**Background**

Club pilots race small quadcopters by the picture from an onboard camera. They buy a bare frame and fit their own motors, propellers, boards, camera and battery. We are a small model-aircraft maker selling through specialist dealers, who also want to sell spares. We need a 5-inch FPV racing quadcopter frame, sold as a kit, at 1,200 a year.

**Goals**

- Carry four motors, each fixed by four M3 screws on a 16 mm circle, giving 12 N of thrust at up to 30,000 rpm.
- Swing propellers of up to 130 mm without their touching each other or the frame.
- Carry a 250 g battery and a 120 g action camera; the whole aircraft weighs about 700 g.
- Hold a flight camera 19 mm wide and high, with M2 side screws, tilted by 0 to 45°. No propeller may show within a 110° horizontal view.
- Take a board stack up to 14 mm high, on 30.5 mm (M3) or 20 mm (M2) squares, and radio boards on the same patterns.
- Hold an SMA antenna socket pointing back and 25 to 45° up, and a receiver's T aerial. Keep the battery lead away from the propellers.
- Let the pilot change a broken arm with hand tools, without unstacking the boards.

**Constraints**

- Diagonal between motors: 250 mm at most.
- Bare frame: 150 g at most, fitting a 240 × 240 × 50 mm box without its antenna.
- Withstand a 100 N knock, up or down, at any motor.
- Flown outdoors and landed on wet grass.
- Factory cost: 25 euros a kit, including assembly.
- Our router has no extraction for carbon or glass dust, and our printers run rigid plastics only.

The designer's answer:

**What the frame has to bear**

Full power is 4 × 12 = 48 N. The battery and action camera are 370 g of the 700 g aircraft, so they press on the frame with 48 × 370/700 = 25 N. Each arm sees 12 N upward at its motor. The 100 N knock is eight times that, and is the hard case.

**Keeping propellers out of the picture**

I take the lens at the tilt axis, the worst place for it, and 130 mm propellers.

| Choice | Option | Result |
|---|---|---|
| Motor layout | Square X at the full 250 mm diagonal | Propellers show from 33° off the camera's axis, where 55° is needed. Moving the camera 34 mm forward cures that, but makes the frame 245 mm long: too long for the box |
| | **Front motors wide and set back** | Propellers show from 64° |
| Arms | Cut in one with the bottom plate | One broken arm scraps the plate, and the boards must come off |
| | Left and right arm in one piece | No centre joint, but each break costs two arms |
| | **Four separate arms** | One arm is changed; the roots need locating |
| Sheet | **Carbon-epoxy, cut outside**, for the arms and the bottom plate | Strong and stiff, but likely to take most of the 25 euros |
| | Aluminium | About twice phenolic's density; at the same thicknesses it adds some 60 g and passes 150 g |
| | Birch plywood | Swells on wet grass |
| | **Phenolic laminate**, for the top plate and the camera plates | Cheap, light and cut in-house; weak in a crash |

The front motors stand at X ±92, Y −44.5 and the rear ones at X ±85, Y 89.5, measured from the middle of the board stack with Y toward the tail. Left and right are as seen from the front. Both diagonals are 222 mm. Neighbouring motors on one side are 134.2 mm apart, which leaves 4.2 mm between propellers.

**Two decks, 30 mm apart**

The boards sit on the bottom plate and the battery on the top plate. The decks stand 30 mm apart. A 19 mm square camera spans 27 mm when tilted by 45°, and its upper corner turns in the open between the top plate's front prongs. Four 30 mm standoffs hold the ends. Four of 25 mm stand on the 5 mm arm roots.

The stack screws are 22 mm long. After 2.5 mm of plate and a thin nut, about 18 mm of thread remains for the boards. The frame stands on these screws' 3 mm heads; the other heads are lower.

**Arms that locate themselves**

The shank is 8.5 × 5 mm, with a section modulus of 35 mm³ after its chamfers. The rear arm is the longer, with 77 mm from the motor to where the root starts to widen. Full thrust gives 12 × 77/35 = 26 MPa, which even phenolic would bear. The 100 N knock gives 220 MPa, which takes carbon-epoxy.

Each root has two M3 screws, 12.1 mm apart. The outer one enters a press nut whose flange is on top, so the screw pulls it into its seat. A 0.5 mm washer keeps the screw's end flush with the arm. The inner one passes through the root into a short standoff and squeezes the root against the plate. This needs no second clamping plate.

Their holes are 3.1 mm. With slack screws, the play would still let a rear motor move by about 0.05 + 89 × 0.15/12.1 = 1.2 mm. A dovetail on the centre line, with 0.05 mm of play, ties each pair together and reduces this. Even without it, two arms leaning together leave about 2 mm between propellers.

**Camera plates without screws of their own**

Two upright plates stand 20 mm apart. A rubber ring 0.5 mm thick on each inner face leaves 19 mm for the camera. Two lower tabs are a push fit in the bottom plate, 0.02 mm tight along their length. One upper tab enters a blind pocket. Near the nose the plates are 0.04 mm taller than the standoffs, so the top plate clamps them. The standoffs' length tolerance could use that up, and has still to be agreed with their supplier. One M2 hole and a curved slot give the 45° of tilt.

**Soft pieces stretched over the standoffs**

The antenna holder, lead guide and tail bumper must flex in a crash. Our printers run no flexible plastic, so these are moulded in TPU with 1° of draft. Their 4.9 mm bores stretch over standoffs of 5 mm, 5.5 mm over the knurl, and need no screws.

| Piece | Count | Material | Process and what it asks |
|---|---|---|---|
| Bottom plate | 1 | Carbon-epoxy, 2.5 mm | Routed outside, from one side; rounded or relieved inside corners |
| Camera plates | 2 | Phenolic laminate, 2.5 mm | Routed from one side; rounded or relieved inside corners |
| Top plate | 1 | Phenolic laminate, 2.5 mm | Routed from both sides, for pockets below and countersinks above |
| Arms | 4 | Carbon-epoxy, 5 mm | Routed outside, with fibres along the shank; chamfered on both faces |
| Battery pad | 1 | EPDM rubber, 1.5 mm | Die-cut; self-adhesive back |
| Antenna holder, lead guide, tail bumper | 1 each | TPU | Injection moulded; draft |

Bought in: aluminium standoffs, stainless press nuts, steel screws, washers and nuts, and the rubber rings.

**Leads and antennas**

Motor leads run along the arms under cable ties. Carbon-epoxy conducts, so no bare wire or solder joint may touch the arms or the bottom plate. The battery lead is tied to the lead guide's bar, reached through a window in the top plate. The SMA socket points back and 35° up. The T aerial passes through 3 mm holes in the bumper.

**Assembly and changing an arm**

1. Fit the stack screws and their nuts to the bottom plate.
2. Press the nuts into the arms. Lay down each left arm, then drop the right arm's tongue into it.
3. Fit the outer screws, the short standoffs and the inner screws.
4. Fit the nose standoffs. Join the tail pair to the bumper and antenna holder on the bench, then screw it on.
5. Push on the lead guide, then the camera plates with their rubber rings stuck on.
6. Stick the pad to the top plate and drive its eight screws.

Thread lock is there to hold the screws against vibration at 30,000 rpm. To change an arm, the pilot cuts the ties on the battery lead and the arm, unscrews the motor, takes off the top plate, undoes the arm's two screws, removes its standoff and lifts the arm out. At the rear, the lead guide comes off too. The boards stay in place. A spare arm must be sold with its nut pressed in.

**Check against the brief**

| Target | Verdict |
|---|---|
| Motor fixing | Met: four M3 clearance holes on a 16 mm circle |
| 12 N a motor | Met in the arms, at 26 of 600 MPa. The bottom plate is estimated at 41 MPa; to be tested |
| 30,000 rpm | To be tested for vibration, once the arms' natural frequency with motors on is worked out against 30,000/60 = 500 Hz |
| 130 mm propellers | Met: 4.2 mm apart, about 2 mm with slack screws; about 5 mm to the top plate in plan |
| 370 g payload | 25 N on the deck; to be tested. The action camera has no mount of its own and must be strapped on; its place and strap aren't in the model yet |
| Camera, 0 to 45°, 110° view | Met: 19 mm gap, 45° slot, 128° clear of propellers |
| Boards | Met: both patterns in both bays; about 18 mm of thread for a 14 mm stack and its nuts. Screws are supplied only for the main M3 pattern |
| SMA socket, T aerial, battery lead | Met: 35° up, within 25 to 45°; each has its holder. The lead's tie is √(85² + 45.5²) − 65 = 31 mm from the nearest propeller, so less than that may hang loose |
| Arm change | Met: ten screws besides the motor's four, boards untouched |
| Diagonal of 250 mm | Met: 222 mm |
| 150 g | Estimated at 125 g at most; to be weighed |
| 240 × 240 × 50 mm | Met: about 216 × 212 × 43 mm |
| 100 N knock | Met in the arms' shanks: 100 × 77/35 = 220 MPa in a rear arm, where carbon-epoxy bears 600 MPa along its fibres. Across the root's two holes it is about 100 × 89/57 = 156 MPa; the peaks at their edges have still to be worked out. **Missed** in the bottom plate: an estimated 340 MPa, aslant to the fibres |
| Wet grass | To be tested, also for corrosion where the aluminium standoffs and blackened steel screws touch carbon. Insulation under the standoffs and stainless screws have to be settled before release |
| 25 euros | Not costed, and at risk: the carbon-epoxy is likely to take most of it, and three moulds must be paid for by 1,200 kits a year. It decided for phenolic in the other plates |

The knock decided for carbon-epoxy in the arms and the bottom plate: a rear arm in phenolic would see about twice what that sheet bears, and spares only repair what breaks. Phenolic is also soft: at 7 GPa a rear arm would bend by about 3 mm under full thrust, which may trouble the flight controller's gyroscope. Carbon-epoxy of about 50 GPa brings that down to 3 × 7/50 = 0.4 mm.

The bottom plate is not yet safe. The sheet is weaker aslant to its fibres, which is how the rear arms load this plate, so it may break before the arm, and changing it means taking the whole frame apart. A lay-up and thickness that bear the knock in that direction have still to be worked out, and the model below doesn't have them. Before release the arms and the bottom plate must be tested with the 100 N knock, and quotes have to show whether the kit still keeps to 25 euros. Lastly, front and rear arms differ in length, and the dovetail and the nut's seat make left and right differ too, so dealers must stock four spares.

design.py (build123d, millimetres) builds the pieces and their assembly, and ends with product, the parts list, where each made piece names the folder of its shop programs. Its other words: bodies: what moves as one, the first standing still; joins: how the copies of a body hold; joints: a tree, each at 0 in the pose drawn; order: each copy with the way it comes from, and how far; part_of: the larger machine; carries: the load of its use; yearly: how many are made in a year; spec: the ratings, loads, sizes and flows of such a product; tolerances: datums, sizes and fits that matter, by piece.

FILE: design.py
"""5-inch FPV racing quadcopter frame. Origin on the floor under the board stack; the nose points to -Y."""
from math import cos, radians, sin, tan

from build123d import *


# ---- Materials
LAMINATE = "phenolic laminate"
CARBON = "carbon fibre epoxy laminate"  # for the arms and the bottom plate, which take the knocks
SOFT = "TPU"

# ---- Sheets and levels
PLATE_T = 2.5
ARM_T = 5
PAD_T = 1.5
LONG_POST = 30
SHORT_POST = LONG_POST - ARM_T
CAP_HEAD_H = 3  # the frame stands on the heads of the stack screws
Z_BOTTOM = CAP_HEAD_H
Z_DECK = Z_BOTTOM + PLATE_T
Z_ARM_TOP = Z_DECK + ARM_T
Z_ROOF = Z_DECK + LONG_POST
Z_TOP = Z_ROOF + PLATE_T
EDGE_CHAMFER = 0.3
WINDOW_R = 1.1  # inside corners, just over the router bit's radius

# ---- Screws
M3, M3_PITCH, M3_CORE = 3, 0.5, 2.5
M3_CLEAR = 3.2
M3_CLOSE = 3.1  # for the arm screws, which locate the dovetailed pairs
M2_CLEAR = 2.2
SHORT_SCREW, ROOT_SCREW, STACK_SCREW = 8, 12, 22
SUNK_HEAD_D, SUNK_HEAD_H = 6, 1.7  # DIN 7991 M3
COUNTERSINK_D = 6.2
SUNK_HEAD_RISE = SUNK_HEAD_H - (COUNTERSINK_D - M3) / 2
STACK_NUT_AF, STACK_NUT_H = 5.5, 1.5  # thin nut ISO 4035 M3; it leaves 18 of thread for the boards and their nuts
WASHER_D, WASHER_T = 7, 0.5  # under the outer arm screws
NUT_FLANGE_D, NUT_FLANGE_T, NUT_SHANK_L = 5.56, 1.5, 1.5  # broaching nut KFS2-M3
NUT_SHANK_D = 4.28  # its teeth, 4.68 across, cut into the hole and are drawn plain
NUT_HOLE_D, NUT_SEAT_D = 4.2, 5.8

# ---- Places on the right side; the left mirrors them
FRONT_MOTOR, FRONT_SWEEP = (92, -44.5), -10
REAR_MOTOR, REAR_SWEEP = (85, 89.5), 40
NOSE_POST = (16.2, -62.8)
TAIL_POST = (10.6, 93.4)
ROOT_POST_X, ROOT_POST_Y = 12.6, 37.6
ROOT_NUT_X, ROOT_NUT_Y = 20, 28
STACK_LARGE, STACK_SMALL = 30.5, 20  # flight controller patterns, 30.5 x 30.5 M3 and 20 x 20 M2
REAR_STACK_Y = 65.8

# ---- Arms. Outlines are corners (x, y, radius)
MOTOR_PCD, SHAFT_HOLE_D = 16, 8  # motor base, 4 x M3 on a 16 circle
SHANK_HALF, SHANK_BLEND_R = 4.25, 4.5
ROOT_GAP = 0.025  # each arm's half of the play in the joint
ROOT_INNER_Y = 33.2
DOVETAIL_Y, DOVETAIL_NECK, DOVETAIL_L = 37.2, 2.4, 4.2  # locks each right root into the left one
DOVETAIL_ANGLE, DOVETAIL_R = 20, 1.2
MOTOR_PAD = [  # along the arm from the motor's axis, horn toward +y
    (-15.5, -SHANK_HALF, 6), (-9.8, -8.5, 2), (7.9, -8.5, 2), (10.8, -5, 2), (12.2, 3.7, 2.5),
    (18.7, 9.7, 1), (13.9, 12.1, 1.5), (-10.3, 8.1, 2), (-15.5, SHANK_HALF, 6)]
FRONT_SHANK = (65.5, 66.3)  # from the motor to where the root flares: horn side, other side
REAR_SHANK = (80.5, 79.2)
FRONT_ROOT = (  # from the horn side to the joint, and from the joint round to the other side
    [(13, -44.3, 3), (7.8, -44.3, 3), (3.8, -41.1, 4), (ROOT_GAP, -41.1, 0)],
    [(ROOT_GAP, -ROOT_INNER_Y, 0), (7, -ROOT_INNER_Y, 3), (15.8, -23.1, 2), (24, -24.1, 1.5)])
REAR_ROOT = (
    [(ROOT_GAP, 41.6, 0)],
    [(ROOT_GAP, ROOT_INNER_Y, 0), (7, ROOT_INNER_Y, 3), (16.3, 23, 3), (23.6, 23.8, 1.5), (27.2, 28.4, 1.5)])

# ---- Bottom plate, right half from nose to tail
TAIL_END_Y = 97.6
BOTTOM_EDGE = [
    (0, -93.3, 1), (19.8, -63.7, 3), (19.8, -60.7, 3), (14.4, -53.5, 3), (14.4, -45.3, 1.5), (26.2, -38.4, 1),
    (26.2, -28.5, 2), (23.6, -24.6, 1.5), (19, -23.8, 1.5), (19, -13.8, 2), (16, -10.8, 2), (16, 10.8, 2),
    (19, 13.8, 2), (19, 23, 1.5), (24, 23.5, 1.5), (27.5, 28.2, 1.5), (27.2, 33.5, 2), (18.7, 41, 2),
    (18.7, 52, 2), (14.2, 56, 2), (14.2, 75, 2), (18.7, 79, 2), (18.7, 82.6, 2), (14.2, 86.5, 2),
    (14.2, TAIL_END_Y, 3), (0, TAIL_END_Y, 0)]
NOSE_WINDOWS = [  # on the centre line, right half
    [(0, -87, 1.5), (11.7, -68.6, 1.7), (0, -72, 2)],
    [(0, -69.4, 3), (7.7, -66.3, 1.5), (8.3, -62.2, 1.5), (0, -56.1, 2)]]
FLOOR_WINDOW = [(1.8, -53.9), (6.2, -56.8), (8.4, -55.3), (8.4, -49.1), (6.2, -47.4), (1.8, -50)]
BOTTOM_HEXAGONS = [  # x, y, across flats, length
    (0, -45.5, 6.2, 7.4), (7.2, 25, 5.5, 7.6), (3.7, 56, 4.4, 5.6),
    (0, 63, 5.5, 6.8), (0, 85.5, 6.2, 8)]
BOTTOM_LOUVRE_X, BOTTOM_LOUVRE_YS = 4.2, (-15, -3.2, 3.2, 15, 70.3, 76.7)
BOTTOM_LOUVRE_L, BOTTOM_LOUVRE_W, LOUVRE_ANGLE = 7, 3.5, 30

# ---- Top plate, right half from nose to tail
TOP_HALF = 14.5
TOP_EDGE = [
    (0, -55.8, 2), (9.3, -59.7, 2), (13.7, -74.2, 0.6), (21.1, -62.8, 4), (14.6, -45.7, 3), (17.1, -39.6, 2.5),
    (17.1, -34.4, 2.5), (12.5, -28.8, 1.5), (TOP_HALF, -25.5, 2), (TOP_HALF, 25.5, 2), (12.5, 28.8, 1.5),
    (17.1, 34.4, 2.5), (17.1, 39, 2.5), (TOP_HALF, 42.4, 2), (TOP_HALF, 83.5, 2), (12.4, 87.3, 1.5),
    (15.1, 91.8, 3), (14.3, 95.8, 4), (10.6, 101.8, 0.6), (6.6, 95.4, 4), (5, 90.6, 3),
    (0, 87.6, 4)]
CENTRE_HEXAGON = (0, 0, 12, 14.2)
DECK_HEXAGON = (0, 42.6, 6.6, 9.6)
TOP_HEXAGONS = [
    CENTRE_HEXAGON, DECK_HEXAGON, (5.25, -43, 5.5, 6.5), (0, -19.8, 6.6, 10), (0, 19.8, 6.6, 10),
    (8.6, 45.2, 4.2, 5.6), (4.2, 52.8, 5, 5.8), (0, 61.5, 6.6, 9.4), (8.6, 62.2, 4.2, 10)]
BROW_WINDOW = [(2.1, -54.2), (6.5, -56.8), (8.7, -55.5), (8.7, -52.9), (4.3, -50.4), (2.1, -51.7)]
STRAP_WINDOW = [(2.7, 10.8), (4.7, 9.6), (9.4, 12.4), (9.4, 22.2), (7.7, 23.2), (5.9, 22.2), (5.9, 15.1), (2.7, 13.2)]
KNEE_WINDOW = [(2.1, 28), (6, 25.7), (7.5, 26.6), (7.5, 28.2), (4.7, 29.8), (4.7, 35.4), (3.4, 36.2), (2.1, 35.4)]
TAIL_LOUVRE = [(1.6, 69), (3.8, 67.7), (9.9, 71.2), (9.9, 73.8), (7.6, 75.1), (1.6, 71.6)]
TAIL_LOUVRE_PITCH, TAIL_LOUVRE_COUNT = 7.5, 3

# ---- Battery pad, right half; the woven face of its sheet is drawn smooth
PAD_HALF = 14.9
PAD_R = 0.8
PAD_EDGE = [
    (0, -29.2), (5.7, -25.9), (7.3, -26.8), (PAD_HALF, -22.4), (PAD_HALF, 24), (10.7, 25.8), (10, 28.4), (10.6, 30.8),
    (9.2, 38.4), (11.5, 40.8), (PAD_HALF, 40.8), (PAD_HALF, 52.5), (4.7, 59.2), (0, 57)]
PAD_WIDE_WINDOW = [(0, 11.9), (4.6, 9.4), (9.6, 12.3), (9.6, 22), (7.7, 23.1), (5.5, 22), (0, 25.3)]
PAD_WAIST_WINDOW = [(0, 28.4), (5.4, 25.2), (7, 26.2), (7, 27.6), (4.8, 28.9), (4.8, 35.3), (3.3, 36.1), (0, 33.9)]
PAD_TAIL_WINDOW = [
    (6.2, 42.8), (8.8, 41.3), (11.3, 42.8), (11.3, 47.5), (6.7, 50.3), (6.7, 53.9), (4.2, 55.4), (1.6, 53.9),
    (1.6, 51), (5, 48.7), (6.2, 46.3)]

# ---- Camera plates: x is the frame's Y, y the height above the bottom plate
CAMERA_GAP = 20  # micro camera: 19 wide between the isolators, 20 without them
CHEEK_X = (CAMERA_GAP + PLATE_T) / 2
CHEEK_PINCH = 0.04  # over the standoffs' length, so that the top plate clamps the camera plates
CHEEK_H = LONG_POST + CHEEK_PINCH
CHEEK_WINDOW = [(-62.5, 7.5), (-54, 6.5), (-50, 10), (-50, 21.5), (-54, 25), (-59.5, 25), (-62.5, 21.5)]
CAMERA_PIVOT = (-72, 17.5)  # the camera's M2 screws bear on the plate, one here and one in the slot
TILT_SLOT_R, CAMERA_TILT = 5, 45
FOOT_TABS, HEAD_TAB = (-62.7, -51.5), -53
TAB_L, FOOT_TAB_H, HEAD_TAB_H = 5, 2.3, 1.4
RELIEF_D, TAB_LEAD_R, CHEEK_WINDOW_R = 2.2, 0.5, 2
CHEEK_STEP = HEAD_TAB + (TAB_L + RELIEF_D) / 2  # in the relief behind the head tab
CHEEK_REAR_H = LONG_POST - 0.5  # clear of the top plate, whose height there goes with the arms' thickness
CHEEK_EDGE = [
    (-70, 0, 0), (-45.5, 0, 0), (-45.5, CHEEK_REAR_H, 0), (CHEEK_STEP, CHEEK_REAR_H, 0), (CHEEK_STEP, CHEEK_H, 0),
    (-62.5, CHEEK_H, 0), (-70.5, 26, 3), (-77.3, 19.8, 3), (-77.3, 15, 2), (-68.3, 7.5, 3), (-70, 3.5, 2)]  # side view
SLOT_W = PLATE_T + 0.2  # takes the tabs' uncut faces on the thickest sheet
SLOT_L = TAB_L - 0.02  # the foot tabs are a push fit along their length
POCKET_L, POCKET_DEPTH = TAB_L + 0.04, HEAD_TAB_H + 0.2  # the top plate lifts off the head tabs
DOGBONE_D, DOGBONE_INSET, SLOT_MOUTH_R = 1, 0.3, 1
ISOLATOR_BORE, ISOLATOR_D, ISOLATOR_T = 8, 12, 0.5  # rubber ring between plate and camera, round both screws
ISOLATOR_AT = (CAMERA_PIVOT[0] + TILT_SLOT_R / 2, CAMERA_PIVOT[1] - TILT_SLOT_R / 2 * tan(radians(CAMERA_TILT / 2)))

# ---- Standoffs
POST_D, KNURL_D, KNURL_L = 5, 5.5, 3.5
KNURL_DEPTH, KNURL_TEETH = 0.2, 16
KNURL_START, KNURL_PITCH, KNURL_ROWS = 0.8, 0.7, 4
POST_CHAMFER, POST_COLLAR, POST_FLARE = 0.2, 0.4, 0.8
POST_THREAD, POST_DRILL = 8, 10.5

# ---- Soft pieces
DRAFT = 1
SLEEVE_D, SLEEVE_LEAD = 8.8, 0.4
SLEEVE_BORE = POST_D - 0.1  # stretched over the knurl, and tight on the waist too
HOLDER_H = 16.5  # below the top plate
HOOD_H, HOOD_WALL, HOOD_ROOF = 7.6, 2.9, 1.6  # above the top plate's underside
HOOD_FRONT, HOOD_HALF = 9, 13.4  # at its foot: behind the sleeves' axes, clear of the top plate's prongs, and half its width there
BRIM_FRONT, BRIM_HALF = 9.6, 6.2  # the same at its top
HOOD_TAPER = 24  # of each side, toward the tail
SKIRT_HALF = 14  # where the side walls meet the sleeves
KNEE, BACK_WALL = (19, -4), 2.5  # where the socket's wall meets the upright back wall, inside
SMA_D, SMA_WALL = 6.5, 3  # SMA bulkhead socket, 1/4-36, with room for its 8 mm nut
SMA_RISE, SMA_AT = 35, 6  # the antenna points back and up; from the knee along its wall
PORT_W, PORT_H, PORT_Z = 6.5, 7.5, -9.5  # opening in the back wall, at its inner face
PORT_SPREAD, PORT_FALL = 0.4, 1.6  # it flares to each side and downward, to lead a cable out
GUIDE_H = 6
GUIDE_EDGE = [
    (0, 42.6, 0), (8.2, 42.6, 1.5), (8.2, 33, 2), (12.5, 28.8, 1), (17.1, 34.4, 2.5), (17.1, 39, 2.5),
    (12.5, 45.1, 2), (0, 45.1, 0)]  # the bar that the battery lead is tied to
BUMPER_H, BUMPER_PLAY = 4, 0.3
BUMPER_EDGE = [
    (0, 90, 0), (6, 90, 2), (8, 88.8, 2), (14.4, 88.8, 3), (17.8, 119, 0.6), (11.5, 119, 0.6), (8, 108, 3),
    (2.5, 101, 2), (0, 101, 0)]
BUMPER_HOLLOW, BUMPER_HOLLOW_DEPTH = [(4, 100), (13.5, 100), (14.7, 110.5), (11, 110.5), (9.8, 107)], 4.3  # under each prong
AERIAL_D, AERIAL_Y = 3, 114  # cross hole for the receiver's T aerial


# ---- Sketch helpers
def both_sides(*places):
    """The places on the right, and their mirror images."""
    return [(side * x, y) for x, y in places for side in ((-1, 1) if x else (1,))]


def whole(half):
    """All corners of a symmetric outline, from those of its right half."""
    return half + [(-x, *rest) for x, *rest in reversed(half) if x]


def outline(corners, radius=0):
    """A polygon with rounded corners; a corner is (x, y) or (x, y, its own radius)."""
    corners = [c for c in corners if c[0] or len(c) == 2 or c[2]]
    if sum(a[0] * b[1] - a[1] * b[0] for a, b in zip(corners, corners[1:] + corners[:1])) < 0:
        corners = corners[::-1]
    points, radii, ends = [Vector(c[:2]) for c in corners], [c[2] if len(c) > 2 else radius for c in corners], []
    for k, (at, r) in enumerate(zip(points, radii)):
        back, on = (points[k - 1] - at).normalized(), (points[(k + 1) % len(points)] - at).normalized()
        half = radians(back.get_angle(on)) / 2
        ends.append((at + back * r / tan(half), at + (back + on).normalized() * (r / sin(half) - r), at + on * r / tan(half)))
    edges = []
    for k, r in enumerate(radii):
        edges.append(Edge.make_line(ends[k - 1][2], ends[k][0]))
        if r:
            edges.append(Edge.make_three_point_arc(*ends[k]))
    return Face(Wire(edges))


def outlines(shapes, radius):
    return Sketch([outline(corners, radius) for corners in shapes])


def hexagon(x, y, flats, length):
    """Corners of a hexagon that points along Y and is stretched to its length."""
    side = length / 2 - flats / 2 * tan(radians(30))
    return [(x + u, y + v) for u, v in whole([(0, -length / 2), (flats / 2, -side), (flats / 2, side), (0, length / 2)])]


def pair(corners):
    """An outline on the right and its mirror image."""
    return [corners, [(-x, *rest) for x, *rest in corners]]


def fore_and_aft(corners):
    """An outline behind the stack and its mirror image ahead of it."""
    return [corners, [(x, -y) for x, y in corners]]


def hexagons(rows):
    return [hexagon(*place, flats, length) for x, y, flats, length in rows for place in both_sides((x, y))]


def square(pitch, y=0):
    return both_sides((pitch / 2, y - pitch / 2), (pitch / 2, y + pitch / 2))


def on_arm(motor, sweep, x, y):
    """A place on the frame, measured along a right arm from its motor, and across it."""
    c, s, dx, dy = cos(radians(sweep)), sin(radians(sweep)), x - motor[0], y - motor[1]
    return dx * c + dy * s, dy * c - dx * s


def rim(part, face=-1):
    """The outer edges of a plate's upper face, or with face=0 of its underside."""
    return part.faces().filter_by(Plane.XY).sort_by(Axis.Z)[face].outer_wire().edges()


MOTORS = both_sides(FRONT_MOTOR, REAR_MOTOR)
TAIL_POSTS, GUIDE_POSTS = both_sides(TAIL_POST), both_sides((ROOT_POST_X, ROOT_POST_Y))
LONG_POSTS = both_sides(NOSE_POST) + TAIL_POSTS
SHORT_POSTS = both_sides((ROOT_POST_X, -ROOT_POST_Y)) + GUIDE_POSTS
PRESS_NUTS = both_sides((ROOT_NUT_X, -ROOT_NUT_Y), (ROOT_NUT_X, ROOT_NUT_Y))
STACK_SCREWS = square(STACK_LARGE)
TAB_SLOTS = both_sides(*[(CHEEK_X, y) for y in FOOT_TABS])
TAB_POCKETS = both_sides((CHEEK_X, HEAD_TAB))


# ---- Routed pieces
def dovetail(end, socket):
    """Corners of a root's tongue, or of its socket, from the horn side inward."""
    way, slope = 1 if socket else -1, tan(radians(DOVETAIL_ANGLE))
    neck = DOVETAIL_NECK / 2 + way * ROOT_GAP * (slope + 1 / cos(radians(DOVETAIL_ANGLE)))
    head, tip = neck + DOVETAIL_L * slope, ROOT_GAP + way * DOVETAIL_L
    return [(x, end * (DOVETAIL_Y + v), DOVETAIL_R) for x, v in ((ROOT_GAP, neck), (tip, head), (tip, -head), (ROOT_GAP, -neck))]


def arm(motor, sweep, end, shank, root, socket=False):
    """A right arm along X, with the motor's axis at the origin; end is -1 at the front and 1 at the rear."""
    blade = [(-shank[1], -SHANK_HALF, SHANK_BLEND_R), *MOTOR_PAD, (-shank[0], SHANK_HALF, SHANK_BLEND_R)]
    foot = [*root[0], *dovetail(end, socket), *root[1]]
    corners = [(u, end * v, r) for u, v, r in blade] + [(*on_arm(motor, sweep, x, y), r) for x, y, r in foot]
    joint = Plane((*on_arm(motor, sweep, ROOT_GAP, end * DOVETAIL_Y), 0), x_dir=Vector(1, 0, 0).rotate(Axis.Z, -sweep))

    def is_free(edge):
        """The joint keeps its square upper edge, so that it closes to a hairline."""
        at = joint.to_local_coords(edge @ 0.5)
        return at.X > DOVETAIL_L + ROOT_GAP or (at.X > ROOT_GAP and abs(at.Y) > DOVETAIL_NECK + DOVETAIL_R)

    with BuildPart() as piece:
        extrude(outline(corners), ARM_T)
        chamfer(rim(piece).filter_by(is_free), EDGE_CHAMFER)
        chamfer(rim(piece, face=0), EDGE_CHAMFER)  # also leads the dovetail in
        Hole(SHAFT_HOLE_D / 2)
        with PolarLocations(MOTOR_PCD / 2, 4, start_angle=45):
            Hole(M3_CLEAR / 2)
        with Locations((*on_arm(motor, sweep, ROOT_NUT_X, end * ROOT_NUT_Y), ARM_T)):
            CounterBoreHole(NUT_HOLE_D / 2, NUT_SEAT_D / 2, NUT_FLANGE_T)
        with Locations(on_arm(motor, sweep, ROOT_POST_X, end * ROOT_POST_Y)):
            Hole(M3_CLOSE / 2)
    return piece.part


def make_front_arm_right():
    return arm(FRONT_MOTOR, FRONT_SWEEP, -1, FRONT_SHANK, FRONT_ROOT)


def make_front_arm_left():
    return mirror(arm(FRONT_MOTOR, FRONT_SWEEP, -1, FRONT_SHANK, FRONT_ROOT, socket=True), Plane.XZ)


def make_rear_arm_right():
    return arm(REAR_MOTOR, REAR_SWEEP, 1, REAR_SHANK, REAR_ROOT)


def make_rear_arm_left():
    return mirror(arm(REAR_MOTOR, REAR_SWEEP, 1, REAR_SHANK, REAR_ROOT, socket=True), Plane.XZ)


def tab_slot(length, depth):
    """The room for a camera plate's tab, from z = 0 down: corners relieved, and a lead-in at the mouth."""
    with BuildPart(mode=Mode.PRIVATE) as slot:
        with BuildSketch():
            Rectangle(SLOT_W, length)
            with GridLocations(SLOT_W - 2 * DOGBONE_INSET, length - 2 * DOGBONE_INSET, 2, 2):
                Circle(DOGBONE_D / 2)
        extrude(amount=-depth)
        with BuildSketch():
            RectangleRounded(SLOT_W + 2 * EDGE_CHAMFER, length + 2 * EDGE_CHAMFER, SLOT_MOUTH_R)
        extrude(amount=-2 * EDGE_CHAMFER, taper=45)
    return slot.part


def make_bottom_plate():
    slot = tab_slot(SLOT_L, PLATE_T)
    windows = [*map(whole, NOSE_WINDOWS), *pair(FLOOR_WINDOW), *hexagons(BOTTOM_HEXAGONS)]
    with BuildPart() as piece:
        extrude(outline(whole(BOTTOM_EDGE)), PLATE_T)
        chamfer(rim(piece), EDGE_CHAMFER)
        extrude(outlines(windows, WINDOW_R), PLATE_T, mode=Mode.SUBTRACT)
        with BuildSketch():
            for side in (-1, 1):
                with Locations(*[(side * BOTTOM_LOUVRE_X, y) for y in BOTTOM_LOUVRE_YS]):
                    SlotOverall(BOTTOM_LOUVRE_L, BOTTOM_LOUVRE_W, rotation=-side * LOUVRE_ANGLE)
        extrude(amount=PLATE_T, mode=Mode.SUBTRACT)
        with Locations(*[(x, y, PLATE_T) for x, y in TAB_SLOTS]):
            add(slot, mode=Mode.SUBTRACT)
        with Locations(*SHORT_POSTS, *PRESS_NUTS):
            Hole(M3_CLOSE / 2)
        with Locations(*LONG_POSTS, *STACK_SCREWS, *square(STACK_LARGE, REAR_STACK_Y)):
            Hole(M3_CLEAR / 2)
        with Locations(*square(STACK_SMALL), *square(STACK_SMALL, REAR_STACK_Y)):
            Hole(M2_CLEAR / 2)
    return piece.part


def make_top_plate():
    pocket = tab_slot(POCKET_L, POCKET_DEPTH)
    louvres = [[(x, y + k * TAIL_LOUVRE_PITCH) for x, y in TAIL_LOUVRE] for k in range(TAIL_LOUVRE_COUNT)]
    right = [BROW_WINDOW, *fore_and_aft(STRAP_WINDOW), *fore_and_aft(KNEE_WINDOW), *louvres]
    windows = hexagons(TOP_HEXAGONS) + [window for corners in right for window in pair(corners)]
    with BuildPart() as piece:
        extrude(outline(whole(TOP_EDGE)), PLATE_T)
        chamfer(rim(piece), EDGE_CHAMFER)
        chamfer(rim(piece, face=0), EDGE_CHAMFER)  # the battery strap runs round this edge
        extrude(outlines(windows, WINDOW_R), PLATE_T, mode=Mode.SUBTRACT)
        with Locations(*TAB_POCKETS):  # blind, for the camera plates
            add(pocket, rotation=(180, 0, 0), mode=Mode.SUBTRACT)
        with Locations(*[(x, y, PLATE_T) for x, y in LONG_POSTS + SHORT_POSTS]):
            CounterSinkHole(M3_CLEAR / 2, COUNTERSINK_D / 2, counter_sink_angle=90)
    return piece.part


def make_camera_plate():
    tabs = [(x, 0, FOOT_TAB_H) for x in FOOT_TABS] + [(HEAD_TAB, CHEEK_H, HEAD_TAB_H)]
    with BuildPart() as piece:
        with BuildSketch():
            add(outline(CHEEK_EDGE))
            for x, y, height in tabs:
                with Locations((x, y)):
                    RectangleRounded(TAB_L, 2 * height, TAB_LEAD_R)
                    with GridLocations(TAB_L + RELIEF_D, 0, 2, 1):  # so that the shoulders seat
                        Circle(RELIEF_D / 2, mode=Mode.SUBTRACT)
        extrude(amount=PLATE_T)
        extrude(outline(CHEEK_WINDOW, CHEEK_WINDOW_R), PLATE_T, mode=Mode.SUBTRACT)
        with Locations(CAMERA_PIVOT):
            Hole(M2_CLEAR / 2)
        with BuildSketch():
            with BuildLine():
                swing = CenterArc(CAMERA_PIVOT, TILT_SLOT_R, -CAMERA_TILT, CAMERA_TILT)
            SlotArc(swing, M2_CLEAR)
        extrude(amount=PLATE_T, mode=Mode.SUBTRACT)
    return piece.part


def pad_windows():
    return [*fore_and_aft(whole(PAD_WIDE_WINDOW)), whole(PAD_WAIST_WINDOW), *pair(PAD_TAIL_WINDOW), *hexagons([CENTRE_HEXAGON, DECK_HEXAGON])]


def make_battery_pad():
    with BuildPart() as piece:
        extrude(outline(whole(PAD_EDGE), PAD_R), PAD_T)
        extrude(outlines(pad_windows(), PAD_R), PAD_T, mode=Mode.SUBTRACT)
    return piece.part


# ---- Moulded pieces
def sleeve_bores(places, height):
    """Bores from z = 0 down that stretch over the standoffs, with a lead-in at both ends."""
    r = SLEEVE_BORE / 2
    with BuildPart(mode=Mode.PRIVATE) as bore:
        with BuildSketch(Plane.XZ):
            Polygon((0, -height), (r + SLEEVE_LEAD, -height), (r, SLEEVE_LEAD - height), (r, -SLEEVE_LEAD), (r + SLEEVE_LEAD, 0), (0, 0), align=None)
        revolve(axis=Axis.Z)
    return [Pos(x, y) * bore.part for x, y in places]


KNEE_PLANE = Plane((0, *KNEE), x_dir=(-1, 0, 0), z_dir=(0, cos(radians(SMA_RISE)), sin(radians(SMA_RISE))))
SMA_PLANE = KNEE_PLANE.shift_origin(KNEE_PLANE.from_local_coords((0, SMA_AT, 0)))  # the socket's wall, inside
HOLDER_SLEEVES = both_sides((TAIL_POST[0], 0))


def hood_side(half, *ys):
    """Corners along the hood's right side, which stands half from the middle at HOOD_FRONT."""
    return [(half - (y - HOOD_FRONT) * tan(radians(HOOD_TAPER)), y) for y in ys]


def hood(inside=False):
    """The gable that rises behind the top plate, or the room under it."""
    wall, height = (HOOD_WALL, HOOD_H - HOOD_ROOF) if inside else (0, HOOD_H)
    half, front = (a + (b - a) * height / HOOD_H for a, b in ((HOOD_HALF, BRIM_HALF), (HOOD_FRONT, BRIM_FRONT)))
    back = KNEE[0] + (0 if inside else BACK_WALL)
    with BuildPart(mode=Mode.PRIVATE) as gable:
        foot = outline(whole(hood_side(HOOD_HALF - wall, HOOD_FRONT, back)))
        loft([foot, Plane.XY.offset(height) * outline(whole(hood_side(half - wall, front, back)))], ruled=True)
    return gable.part


def hood_room():
    """The holder's hollow, open below and toward the nose."""
    spread = HOLDER_H * tan(radians(DRAFT))
    plan = outline(whole([(SKIRT_HALF - HOOD_WALL, -spread), *hood_side(HOOD_HALF - HOOD_WALL, HOOD_FRONT, KNEE[0])]))
    mouth = Face(plan.outer_wire().offset_2d(spread, Kind.INTERSECTION))
    with BuildPart(mode=Mode.PRIVATE) as room:
        loft([Pos(0, 0, -HOLDER_H) * mouth, plan], ruled=True)
        add(hood(inside=True))
        split(bisect_by=SMA_PLANE, keep=Keep.BOTTOM)
    return room.part


def port():
    """The funnel through the back wall, which runs past both of its faces."""
    with BuildPart(mode=Mode.PRIVATE) as funnel:
        for depth in (-0.5, 1.5):  # in wall thicknesses
            with BuildSketch(Plane.XZ.offset(-KNEE[0] - depth * BACK_WALL)):
                with Locations((0, PORT_Z - depth * PORT_FALL / 2)):
                    Ellipse(PORT_W / 2 + depth * PORT_SPREAD, (PORT_H + depth * (PORT_FALL + PORT_SPREAD)) / 2)
        loft(ruled=True)
    return funnel.part


def make_antenna_holder():
    """Origin between the sleeves, under the top plate."""
    gable, room, funnel = hood(), hood_room(), port()
    with BuildPart() as piece:
        extrude(outline(whole([(SKIRT_HALF, 0), *hood_side(HOOD_HALF, HOOD_FRONT, KNEE[0] + BACK_WALL)])), -HOLDER_H, taper=DRAFT)
        add(gable)
        split(bisect_by=SMA_PLANE.offset(SMA_WALL), keep=Keep.BOTTOM)
        add(room, mode=Mode.SUBTRACT)
        with Locations(SMA_PLANE):
            Cylinder(SMA_D / 2, 3 * SMA_WALL, mode=Mode.SUBTRACT)
        add(funnel, mode=Mode.SUBTRACT)
        with BuildSketch():
            with Locations(*HOLDER_SLEEVES):
                Circle(SLEEVE_D / 2)
        extrude(amount=-HOLDER_H, taper=DRAFT)
        add(sleeve_bores(HOLDER_SLEEVES, HOLDER_H), mode=Mode.SUBTRACT)
    return piece.part


def make_lead_guide():
    """Origin in its upper face, under the top plate."""
    with BuildPart() as piece:
        extrude(outline(whole(GUIDE_EDGE)), -GUIDE_H, taper=DRAFT)
        add(sleeve_bores(GUIDE_POSTS, GUIDE_H), mode=Mode.SUBTRACT)
    return piece.part


def make_tail_bumper():
    """Origin in its upper face. It lies on the bottom plate, and reaches down behind it."""
    with BuildPart() as piece:
        extrude(outline(whole(BUMPER_EDGE)), -BUMPER_H - PLATE_T, taper=DRAFT)
        with Locations((0, TAIL_END_Y + BUMPER_PLAY, -BUMPER_H)):
            Box(4 * TAIL_POST[0], 2 * SLEEVE_D, PLATE_T, align=(Align.CENTER, Align.MAX, Align.MAX), mode=Mode.SUBTRACT)
        for corners in pair(BUMPER_HOLLOW):
            extrude(Plane.XY.offset(-BUMPER_H - PLATE_T) * outline(corners, WINDOW_R), BUMPER_HOLLOW_DEPTH, taper=DRAFT, mode=Mode.SUBTRACT)
        add(sleeve_bores(TAIL_POSTS, BUMPER_H), mode=Mode.SUBTRACT)
        with Locations(Plane.YZ * Pos(AERIAL_Y, -(BUMPER_H + PLATE_T) / 2)):
            Hole(AERIAL_D / 2)
    return piece.part


# ---- Bought parts
def standoff(length):
    """A round standoff with a diamond-knurled band and a blind thread at each end."""
    waist, band, core = POST_D / 2, KNURL_D / 2, KNURL_D / 2 - KNURL_DEPTH
    outside = [(core - POST_CHAMFER, 0), (core, POST_CHAMFER), (core, KNURL_L), (band, KNURL_L + KNURL_DEPTH),
               (band, KNURL_L + POST_COLLAR), (waist, KNURL_L + POST_COLLAR + POST_FLARE), (waist, length / 2)]
    point = POST_DRILL + M3_CORE / 2 / tan(radians(59))
    hole = [(0, length / 2), (0, point), (M3_CORE / 2, POST_DRILL), (M3_CORE / 2, POST_THREAD), (M3 / 2, POST_THREAD), (M3 / 2, 0)]
    across, along = 0.95 * waist * tan(radians(180 / KNURL_TEETH)), 0.95 * KNURL_PITCH
    base = Wire.make_polygon([(waist, -across, 0), (waist, 0, -along), (waist, across, 0), (waist, 0, along)])
    tooth = Solid.make_loft([base, Vertex(band, 0, 0)], ruled=True)
    with BuildPart() as piece:
        with BuildSketch(Plane.XZ):
            Polygon(*outside, *hole, align=None)
            mirror(about=Plane.XZ.offset(-length / 2))
        revolve(axis=Axis.Z)
        teeth = [(KNURL_START + row * KNURL_PITCH, 360 * (k + row / 2) / KNURL_TEETH) for row in range(KNURL_ROWS) for k in range(KNURL_TEETH)]
        with Locations(*[Location((0, 0, height), (0, 0, angle)) for z, angle in teeth for height in (z, length - z)]):
            add(tooth)
    return piece.part


def make_long_standoff():
    return standoff(LONG_POST)


def make_short_standoff():
    return standoff(SHORT_POST)


def screw(head, length, key, socket):
    """head: radius and height from the shank round to the top; key: across the socket's flats."""
    tip, top = 0.3, head[-1][1]
    with BuildPart() as piece:
        with BuildSketch(Plane.XZ):
            Polygon((0, -length), (M3 / 2 - tip, -length), (M3 / 2, tip - length), *head, (0, top), align=None)
        revolve(axis=Axis.Z)
        with BuildSketch(Plane.XY.offset(top)):
            RegularPolygon(key / 2, 6, major_radius=False)
        extrude(amount=-socket, mode=Mode.SUBTRACT)
    return piece.part


def make_top_screw():
    cone = (SUNK_HEAD_D - M3) / 2
    return screw([(M3 / 2, -SUNK_HEAD_H), (SUNK_HEAD_D / 2, cone - SUNK_HEAD_H), (SUNK_HEAD_D / 2, 0)], SHORT_SCREW, 2, 1.2)


def button_screw(length):
    return screw([(M3 / 2, 0), (2.85, 0), (2.85, 0.25), (2.6, 0.66), (2, 1.25), (1.2, 1.65)], length, 2, 1.1)


def make_plate_screw():
    return button_screw(SHORT_SCREW)


def make_root_screw():
    return button_screw(ROOT_SCREW)


def make_stack_screw():
    return screw([(M3 / 2, 0), (2.75, 0), (2.75, 2.7), (2.5, CAP_HEAD_H)], STACK_SCREW, 2.5, 1.3)


def ring(bore, *steps):
    """A stepped ring; each step is (diameter, from z, to z)."""
    with BuildPart() as piece:
        for d, z0, z1 in steps:
            with BuildSketch(Plane.XY.offset(z0)):
                Circle(d / 2)
                Circle(bore / 2, mode=Mode.SUBTRACT)
            extrude(amount=z1 - z0)
    return piece.part


def make_washer():
    return ring(M3_CLEAR, (WASHER_D, 0, WASHER_T))


def make_press_nut():
    with BuildPart() as piece:
        add(ring(M3, (NUT_FLANGE_D, 0, NUT_FLANGE_T), (NUT_SHANK_D, -NUT_SHANK_L, 0)))
        chamfer(piece.faces().sort_by(Axis.Z)[0].outer_wire().edges(), EDGE_CHAMFER)
    return piece.part


def make_camera_isolator():
    return ring(ISOLATOR_BORE, (ISOLATOR_D, 0, ISOLATOR_T))


def make_stack_nut():
    flat, corner, edge = STACK_NUT_AF / 2, 3.2, 0.3
    with BuildPart() as piece:
        with BuildSketch(Plane.XZ):
            Polygon((M3 / 2, 0), (flat - 0.05, 0), (corner, edge), (corner, STACK_NUT_H - edge), (flat - 0.05, STACK_NUT_H), (M3 / 2, STACK_NUT_H), align=None)
        revolve(axis=Axis.Z)
        with BuildSketch():
            RegularPolygon(flat, 6, major_radius=False, rotation=30)
        extrude(amount=STACK_NUT_H, mode=Mode.INTERSECT)
    return piece.part


def copies(name, first, last):
    return [f"{name}-{n}" for n in range(first, last + 1)]


if __name__ == "__main__":
    long_post, short_post, cheek = make_long_standoff(), make_short_standoff(), make_camera_plate()
    top_screw, plate_screw, root_screw, stack_screw = make_top_screw(), make_plate_screw(), make_root_screw(), make_stack_screw()
    washer, press_nut, stack_nut, isolator = make_washer(), make_press_nut(), make_stack_nut(), make_camera_isolator()
    head_down = (180, 0, 0)
    assembly = Compound(children=[
        Location((0, 0, Z_BOTTOM)) * make_bottom_plate(),  # Bottom plate-1
        Location((*MOTORS[0], Z_DECK), (0, 0, 180 - FRONT_SWEEP)) * make_front_arm_left(),  # Front arm left-1
        Location((*MOTORS[1], Z_DECK), (0, 0, FRONT_SWEEP)) * make_front_arm_right(),  # Front arm right-1
        Location((*MOTORS[2], Z_DECK), (0, 0, 180 - REAR_SWEEP)) * make_rear_arm_left(),  # Rear arm left-1
        Location((*MOTORS[3], Z_DECK), (0, 0, REAR_SWEEP)) * make_rear_arm_right(),  # Rear arm right-1
        Location((0, 0, Z_ROOF)) * make_top_plate(),  # Top plate-1
        *[Location((side * CHEEK_X - PLATE_T / 2, 0, Z_DECK), (90, 90, 0)) * cheek for side in (-1, 1)],  # Camera plate
        *[Location((side * CAMERA_GAP / 2, ISOLATOR_AT[0], Z_DECK + ISOLATOR_AT[1]), (0, -side * 90, 0)) * isolator for side in (-1, 1)],  # Camera isolator
        *[Location((x, y, Z_DECK)) * long_post for x, y in LONG_POSTS],  # Long standoff
        *[Location((x, y, Z_ARM_TOP)) * short_post for x, y in SHORT_POSTS],  # Short standoff
        Location((0, 0, Z_TOP)) * make_battery_pad(),  # Battery pad-1
        Location((0, TAIL_POST[1], Z_ROOF)) * make_antenna_holder(),  # Antenna holder-1
        Location((0, 0, Z_ROOF)) * make_lead_guide(),  # Lead guide-1
        Location((0, 0, Z_DECK + BUMPER_H)) * make_tail_bumper(),  # Tail bumper-1
        *[Location((x, y, Z_ARM_TOP - NUT_FLANGE_T)) * press_nut for x, y in PRESS_NUTS],  # Press nut
        *[Location((x, y, Z_BOTTOM - WASHER_T)) * washer for x, y in PRESS_NUTS],  # Washer
        *[Location((x, y, Z_BOTTOM - WASHER_T), head_down) * plate_screw for x, y in PRESS_NUTS],  # Plate screw, thread lock
        *[Location((x, y, Z_BOTTOM), head_down) * plate_screw for x, y in LONG_POSTS],  # Plate screw, thread lock
        *[Location((x, y, Z_BOTTOM), head_down) * root_screw for x, y in SHORT_POSTS],  # Root screw, thread lock
        *[Location((x, y, Z_BOTTOM), head_down) * stack_screw for x, y in STACK_SCREWS],  # Stack screw
        *[Location((x, y, Z_DECK)) * stack_nut for x, y in STACK_SCREWS],  # Stack nut, thread lock
        *[Location((x, y, Z_TOP + SUNK_HEAD_RISE)) * top_screw for x, y in LONG_POSTS + SHORT_POSTS],  # Top screw, thread lock
    ])

ROUTED = {"material": LAMINATE, "finish": "#46464b plastic"}
ROUTED_OUTSIDE = {"material": CARBON, "finish": "#2c2c30 plastic"}  # our router has no extraction for carbon dust
MOULDED = {"material": SOFT, "finish": "black plastic"}
ARMS = ["Front arm left-1", "Front arm right-1", "Rear arm left-1", "Rear arm right-1"]
UP, DOWN = [0, 0, 1], [0, 0, -1]
THRUST = 12  # newtons from each motor at full power
PAYLOAD_GRAMS, FLYING_GRAMS = 370, 700  # battery and action camera; the whole quadcopter


def m3_thread(male, z0, z1):
    return {"male": male, "d": M3, "pitch": M3_PITCH, "from": [0, 0, z0], "to": [0, 0, z1]}


def bought_standoff(length, grams):
    return {"bought": f"knurled round standoff M3 x {length}, female-female, outside {POST_D}, anodised aluminium",
            "material": "aluminium 6061-T6", "finish": "#5c5f68 anodised", "grams": grams,
            "threads": [m3_thread(False, 0, POST_THREAD), m3_thread(False, length, length - POST_THREAD)]}


product = {
    "name": "5-inch FPV racing quadcopter frame",
    "yearly": 1200,
    "part_of": "FPV quadcopter",  # the buyer adds motors, propellers, boards, camera and battery; the kit's cable ties are left out
    "pieces": {
        "Bottom plate": {"folder": "bottom_plate", **ROUTED_OUTSIDE},
        "Front arm left": {"folder": "front_arm_left", **ROUTED_OUTSIDE},
        "Front arm right": {"folder": "front_arm_right", **ROUTED_OUTSIDE},
        "Rear arm left": {"folder": "rear_arm_left", **ROUTED_OUTSIDE},
        "Rear arm right": {"folder": "rear_arm_right", **ROUTED_OUTSIDE},
        "Top plate": {"folder": "top_plate", **ROUTED},
        "Camera plate": {"folder": "camera_plate", **ROUTED},
        "Long standoff": bought_standoff(LONG_POST, 1.3),
        "Short standoff": bought_standoff(SHORT_POST, 1),
        "Battery pad": {"folder": "battery_pad", "material": "rubber EPDM", "finish": "black rubber"},
        "Antenna holder": {"folder": "antenna_holder", **MOULDED},
        "Lead guide": {"folder": "lead_guide", **MOULDED},
        "Tail bumper": {"folder": "tail_bumper", **MOULDED},
        "Camera isolator": {"bought": f"self-adhesive rubber washer {ISOLATOR_BORE} x {ISOLATOR_D} x {ISOLATOR_T}", "material": "rubber EPDM",
                            "finish": "black rubber", "grams": 0.04},
        "Press nut": {"bought": "broaching nut KFS2-M3, knurled shank, stainless", "material": "stainless steel 304", "finish": "stainless steel",
                      "grams": 0.3, "threads": [m3_thread(False, NUT_FLANGE_T, -NUT_SHANK_L)]},
        "Washer": {"bought": "ISO7089 M3", "finish": "blackened steel"},
        "Plate screw, thread lock": {"bought": f"ISO7380 M3x{SHORT_SCREW}", "finish": "blackened steel"},
        "Root screw, thread lock": {"bought": f"ISO7380 M3x{ROOT_SCREW}", "finish": "blackened steel"},
        "Stack screw": {"bought": f"socket cap screw M3 x {STACK_SCREW}, threaded to the head, 12.9", "material": "alloy steel 42CrMo4", "finish": "blackened steel",
                        "grams": 1.4, "threads": [m3_thread(True, 0, -STACK_SCREW)]},
        "Stack nut, thread lock": {"bought": "ISO4035 M3", "finish": "blackened steel"},
        "Top screw, thread lock": {"bought": f"countersunk socket screw DIN 7991 M3 x {SHORT_SCREW}, 10.9", "material": "bolt steel 23MnB4",
                                   "finish": "blackened steel", "grams": 0.5, "threads": [m3_thread(True, -SUNK_HEAD_H, -SHORT_SCREW)]},
    },
    "bodies": {"frame": ["Bottom plate-1"]},
    "joins": [
        *[[nut, arm_copy, "press"] for nut, arm_copy in zip(copies("Press nut", 1, 4), ARMS)],
        *[[cheek_copy, "Bottom plate-1", "press"] for cheek_copy in copies("Camera plate", 1, 2)],
        *[[f"Camera isolator-{n}", f"Camera plate-{n}", "glue"] for n in (1, 2)],
        *[[piece, post, "press"] for piece in ("Antenna holder-1", "Tail bumper-1") for post in copies("Long standoff", 3, 4)],
        *[["Lead guide-1", post, "press"] for post in copies("Short standoff", 3, 4)],
        ["Battery pad-1", "Top plate-1", "glue"],  # by the self-adhesive back of its sheet
    ],
    "joints": [],  # the bare frame is rigid; the rotors' axes are at MOTORS, the camera's at CAMERA_PIVOT
    "order": [  # the screws are tightened to 0.8 N m, those of the arms once each pair is dovetailed together
        {"put": ["Bottom plate-1"]},
        {"put": copies("Stack screw", 1, 4), "from": DOWN, "travel": 30},
        {"put": copies("Stack nut, thread lock", 1, 4), "from": UP, "travel": 25},
        *[step for n, arm_copy in enumerate(ARMS, 1) for step in (
            {"group": f"arm {n}", "steps": [{"put": [arm_copy]}, {"put": [f"Press nut-{n}"], "from": UP, "travel": 10}]},
            {"put": [f"@arm {n}"], "from": UP, "travel": 30},
            {"put": [f"Washer-{n}"], "from": DOWN, "travel": 10},
            {"put": [f"Plate screw, thread lock-{n}"], "from": DOWN, "travel": 15})],
        {"put": copies("Short standoff", 1, 4), "from": UP, "travel": 20},
        {"put": copies("Root screw, thread lock", 1, 4), "from": DOWN, "travel": 20},
        {"put": copies("Long standoff", 1, 2), "from": UP, "travel": 35},
        {"group": "tail", "steps": [  # built aside, so that each sleeve is stretched over one knurl only
            {"put": ["Tail bumper-1"]},
            {"put": copies("Long standoff", 3, 4), "from": UP, "travel": 10},
            {"put": ["Antenna holder-1"], "from": UP, "travel": 20}]},
        {"put": ["@tail"], "from": UP, "travel": 35},
        {"put": copies("Plate screw, thread lock", 5, 8), "from": DOWN, "travel": 15},
        {"put": ["Lead guide-1"], "from": UP, "travel": 15},
        *[step for n, side in ((1, -1), (2, 1)) for step in (
            {"group": f"cheek {n}", "steps": [{"put": [f"Camera plate-{n}"]}, {"put": [f"Camera isolator-{n}"], "from": [-side, 0, 0], "travel": 10}]},
            {"put": [f"@cheek {n}"], "from": UP, "travel": 40})],
        {"group": "deck", "steps": [{"put": ["Top plate-1"]}, {"put": ["Battery pad-1"], "from": UP, "travel": 10}]},
        {"put": ["@deck"], "from": UP, "travel": 15},
        {"put": copies("Top screw, thread lock", 1, 8), "from": UP, "travel": 15},
    ],
    "carries": [{"on": ["Battery pad-1"], "newtons": round(4 * THRUST * PAYLOAD_GRAMS / FLYING_GRAMS)}],  # at full thrust
    "tolerances": {  # the pinch on the camera plates, and the push fit of their tabs
        "Camera plate": {"datums": [[CAMERA_PIVOT[0], CAMERA_PIVOT[1] + TILT_SLOT_R, 0], [sum(FOOT_TABS) / 2, 0, PLATE_T / 2], [FOOT_TABS[0] - TAB_L / 2, -1, PLATE_T / 2]],
                         "features": [{"at": [HEAD_TAB - 1.5 * TAB_L, CHEEK_H, PLATE_T / 2], "place": 0.02},
                                      {"at": [FOOT_TABS[1] + TAB_L / 2, -1, PLATE_T / 2], "place": 0.02}]},
    },
    "spec": {
        "grams": 125,
        "mates": [["Bottom plate-1", f"holes {STACK_LARGE}"], ["Bottom plate-1", f"holes {STACK_SMALL}"], *[[a, f"PCD {MOTOR_PCD}"] for a in ARMS]],
        "loads": [{"on": a, "newtons": THRUST, "way": UP, "at": [x, y, Z_ARM_TOP]} for a, (x, y) in zip(ARMS, MOTORS)],
    },
}
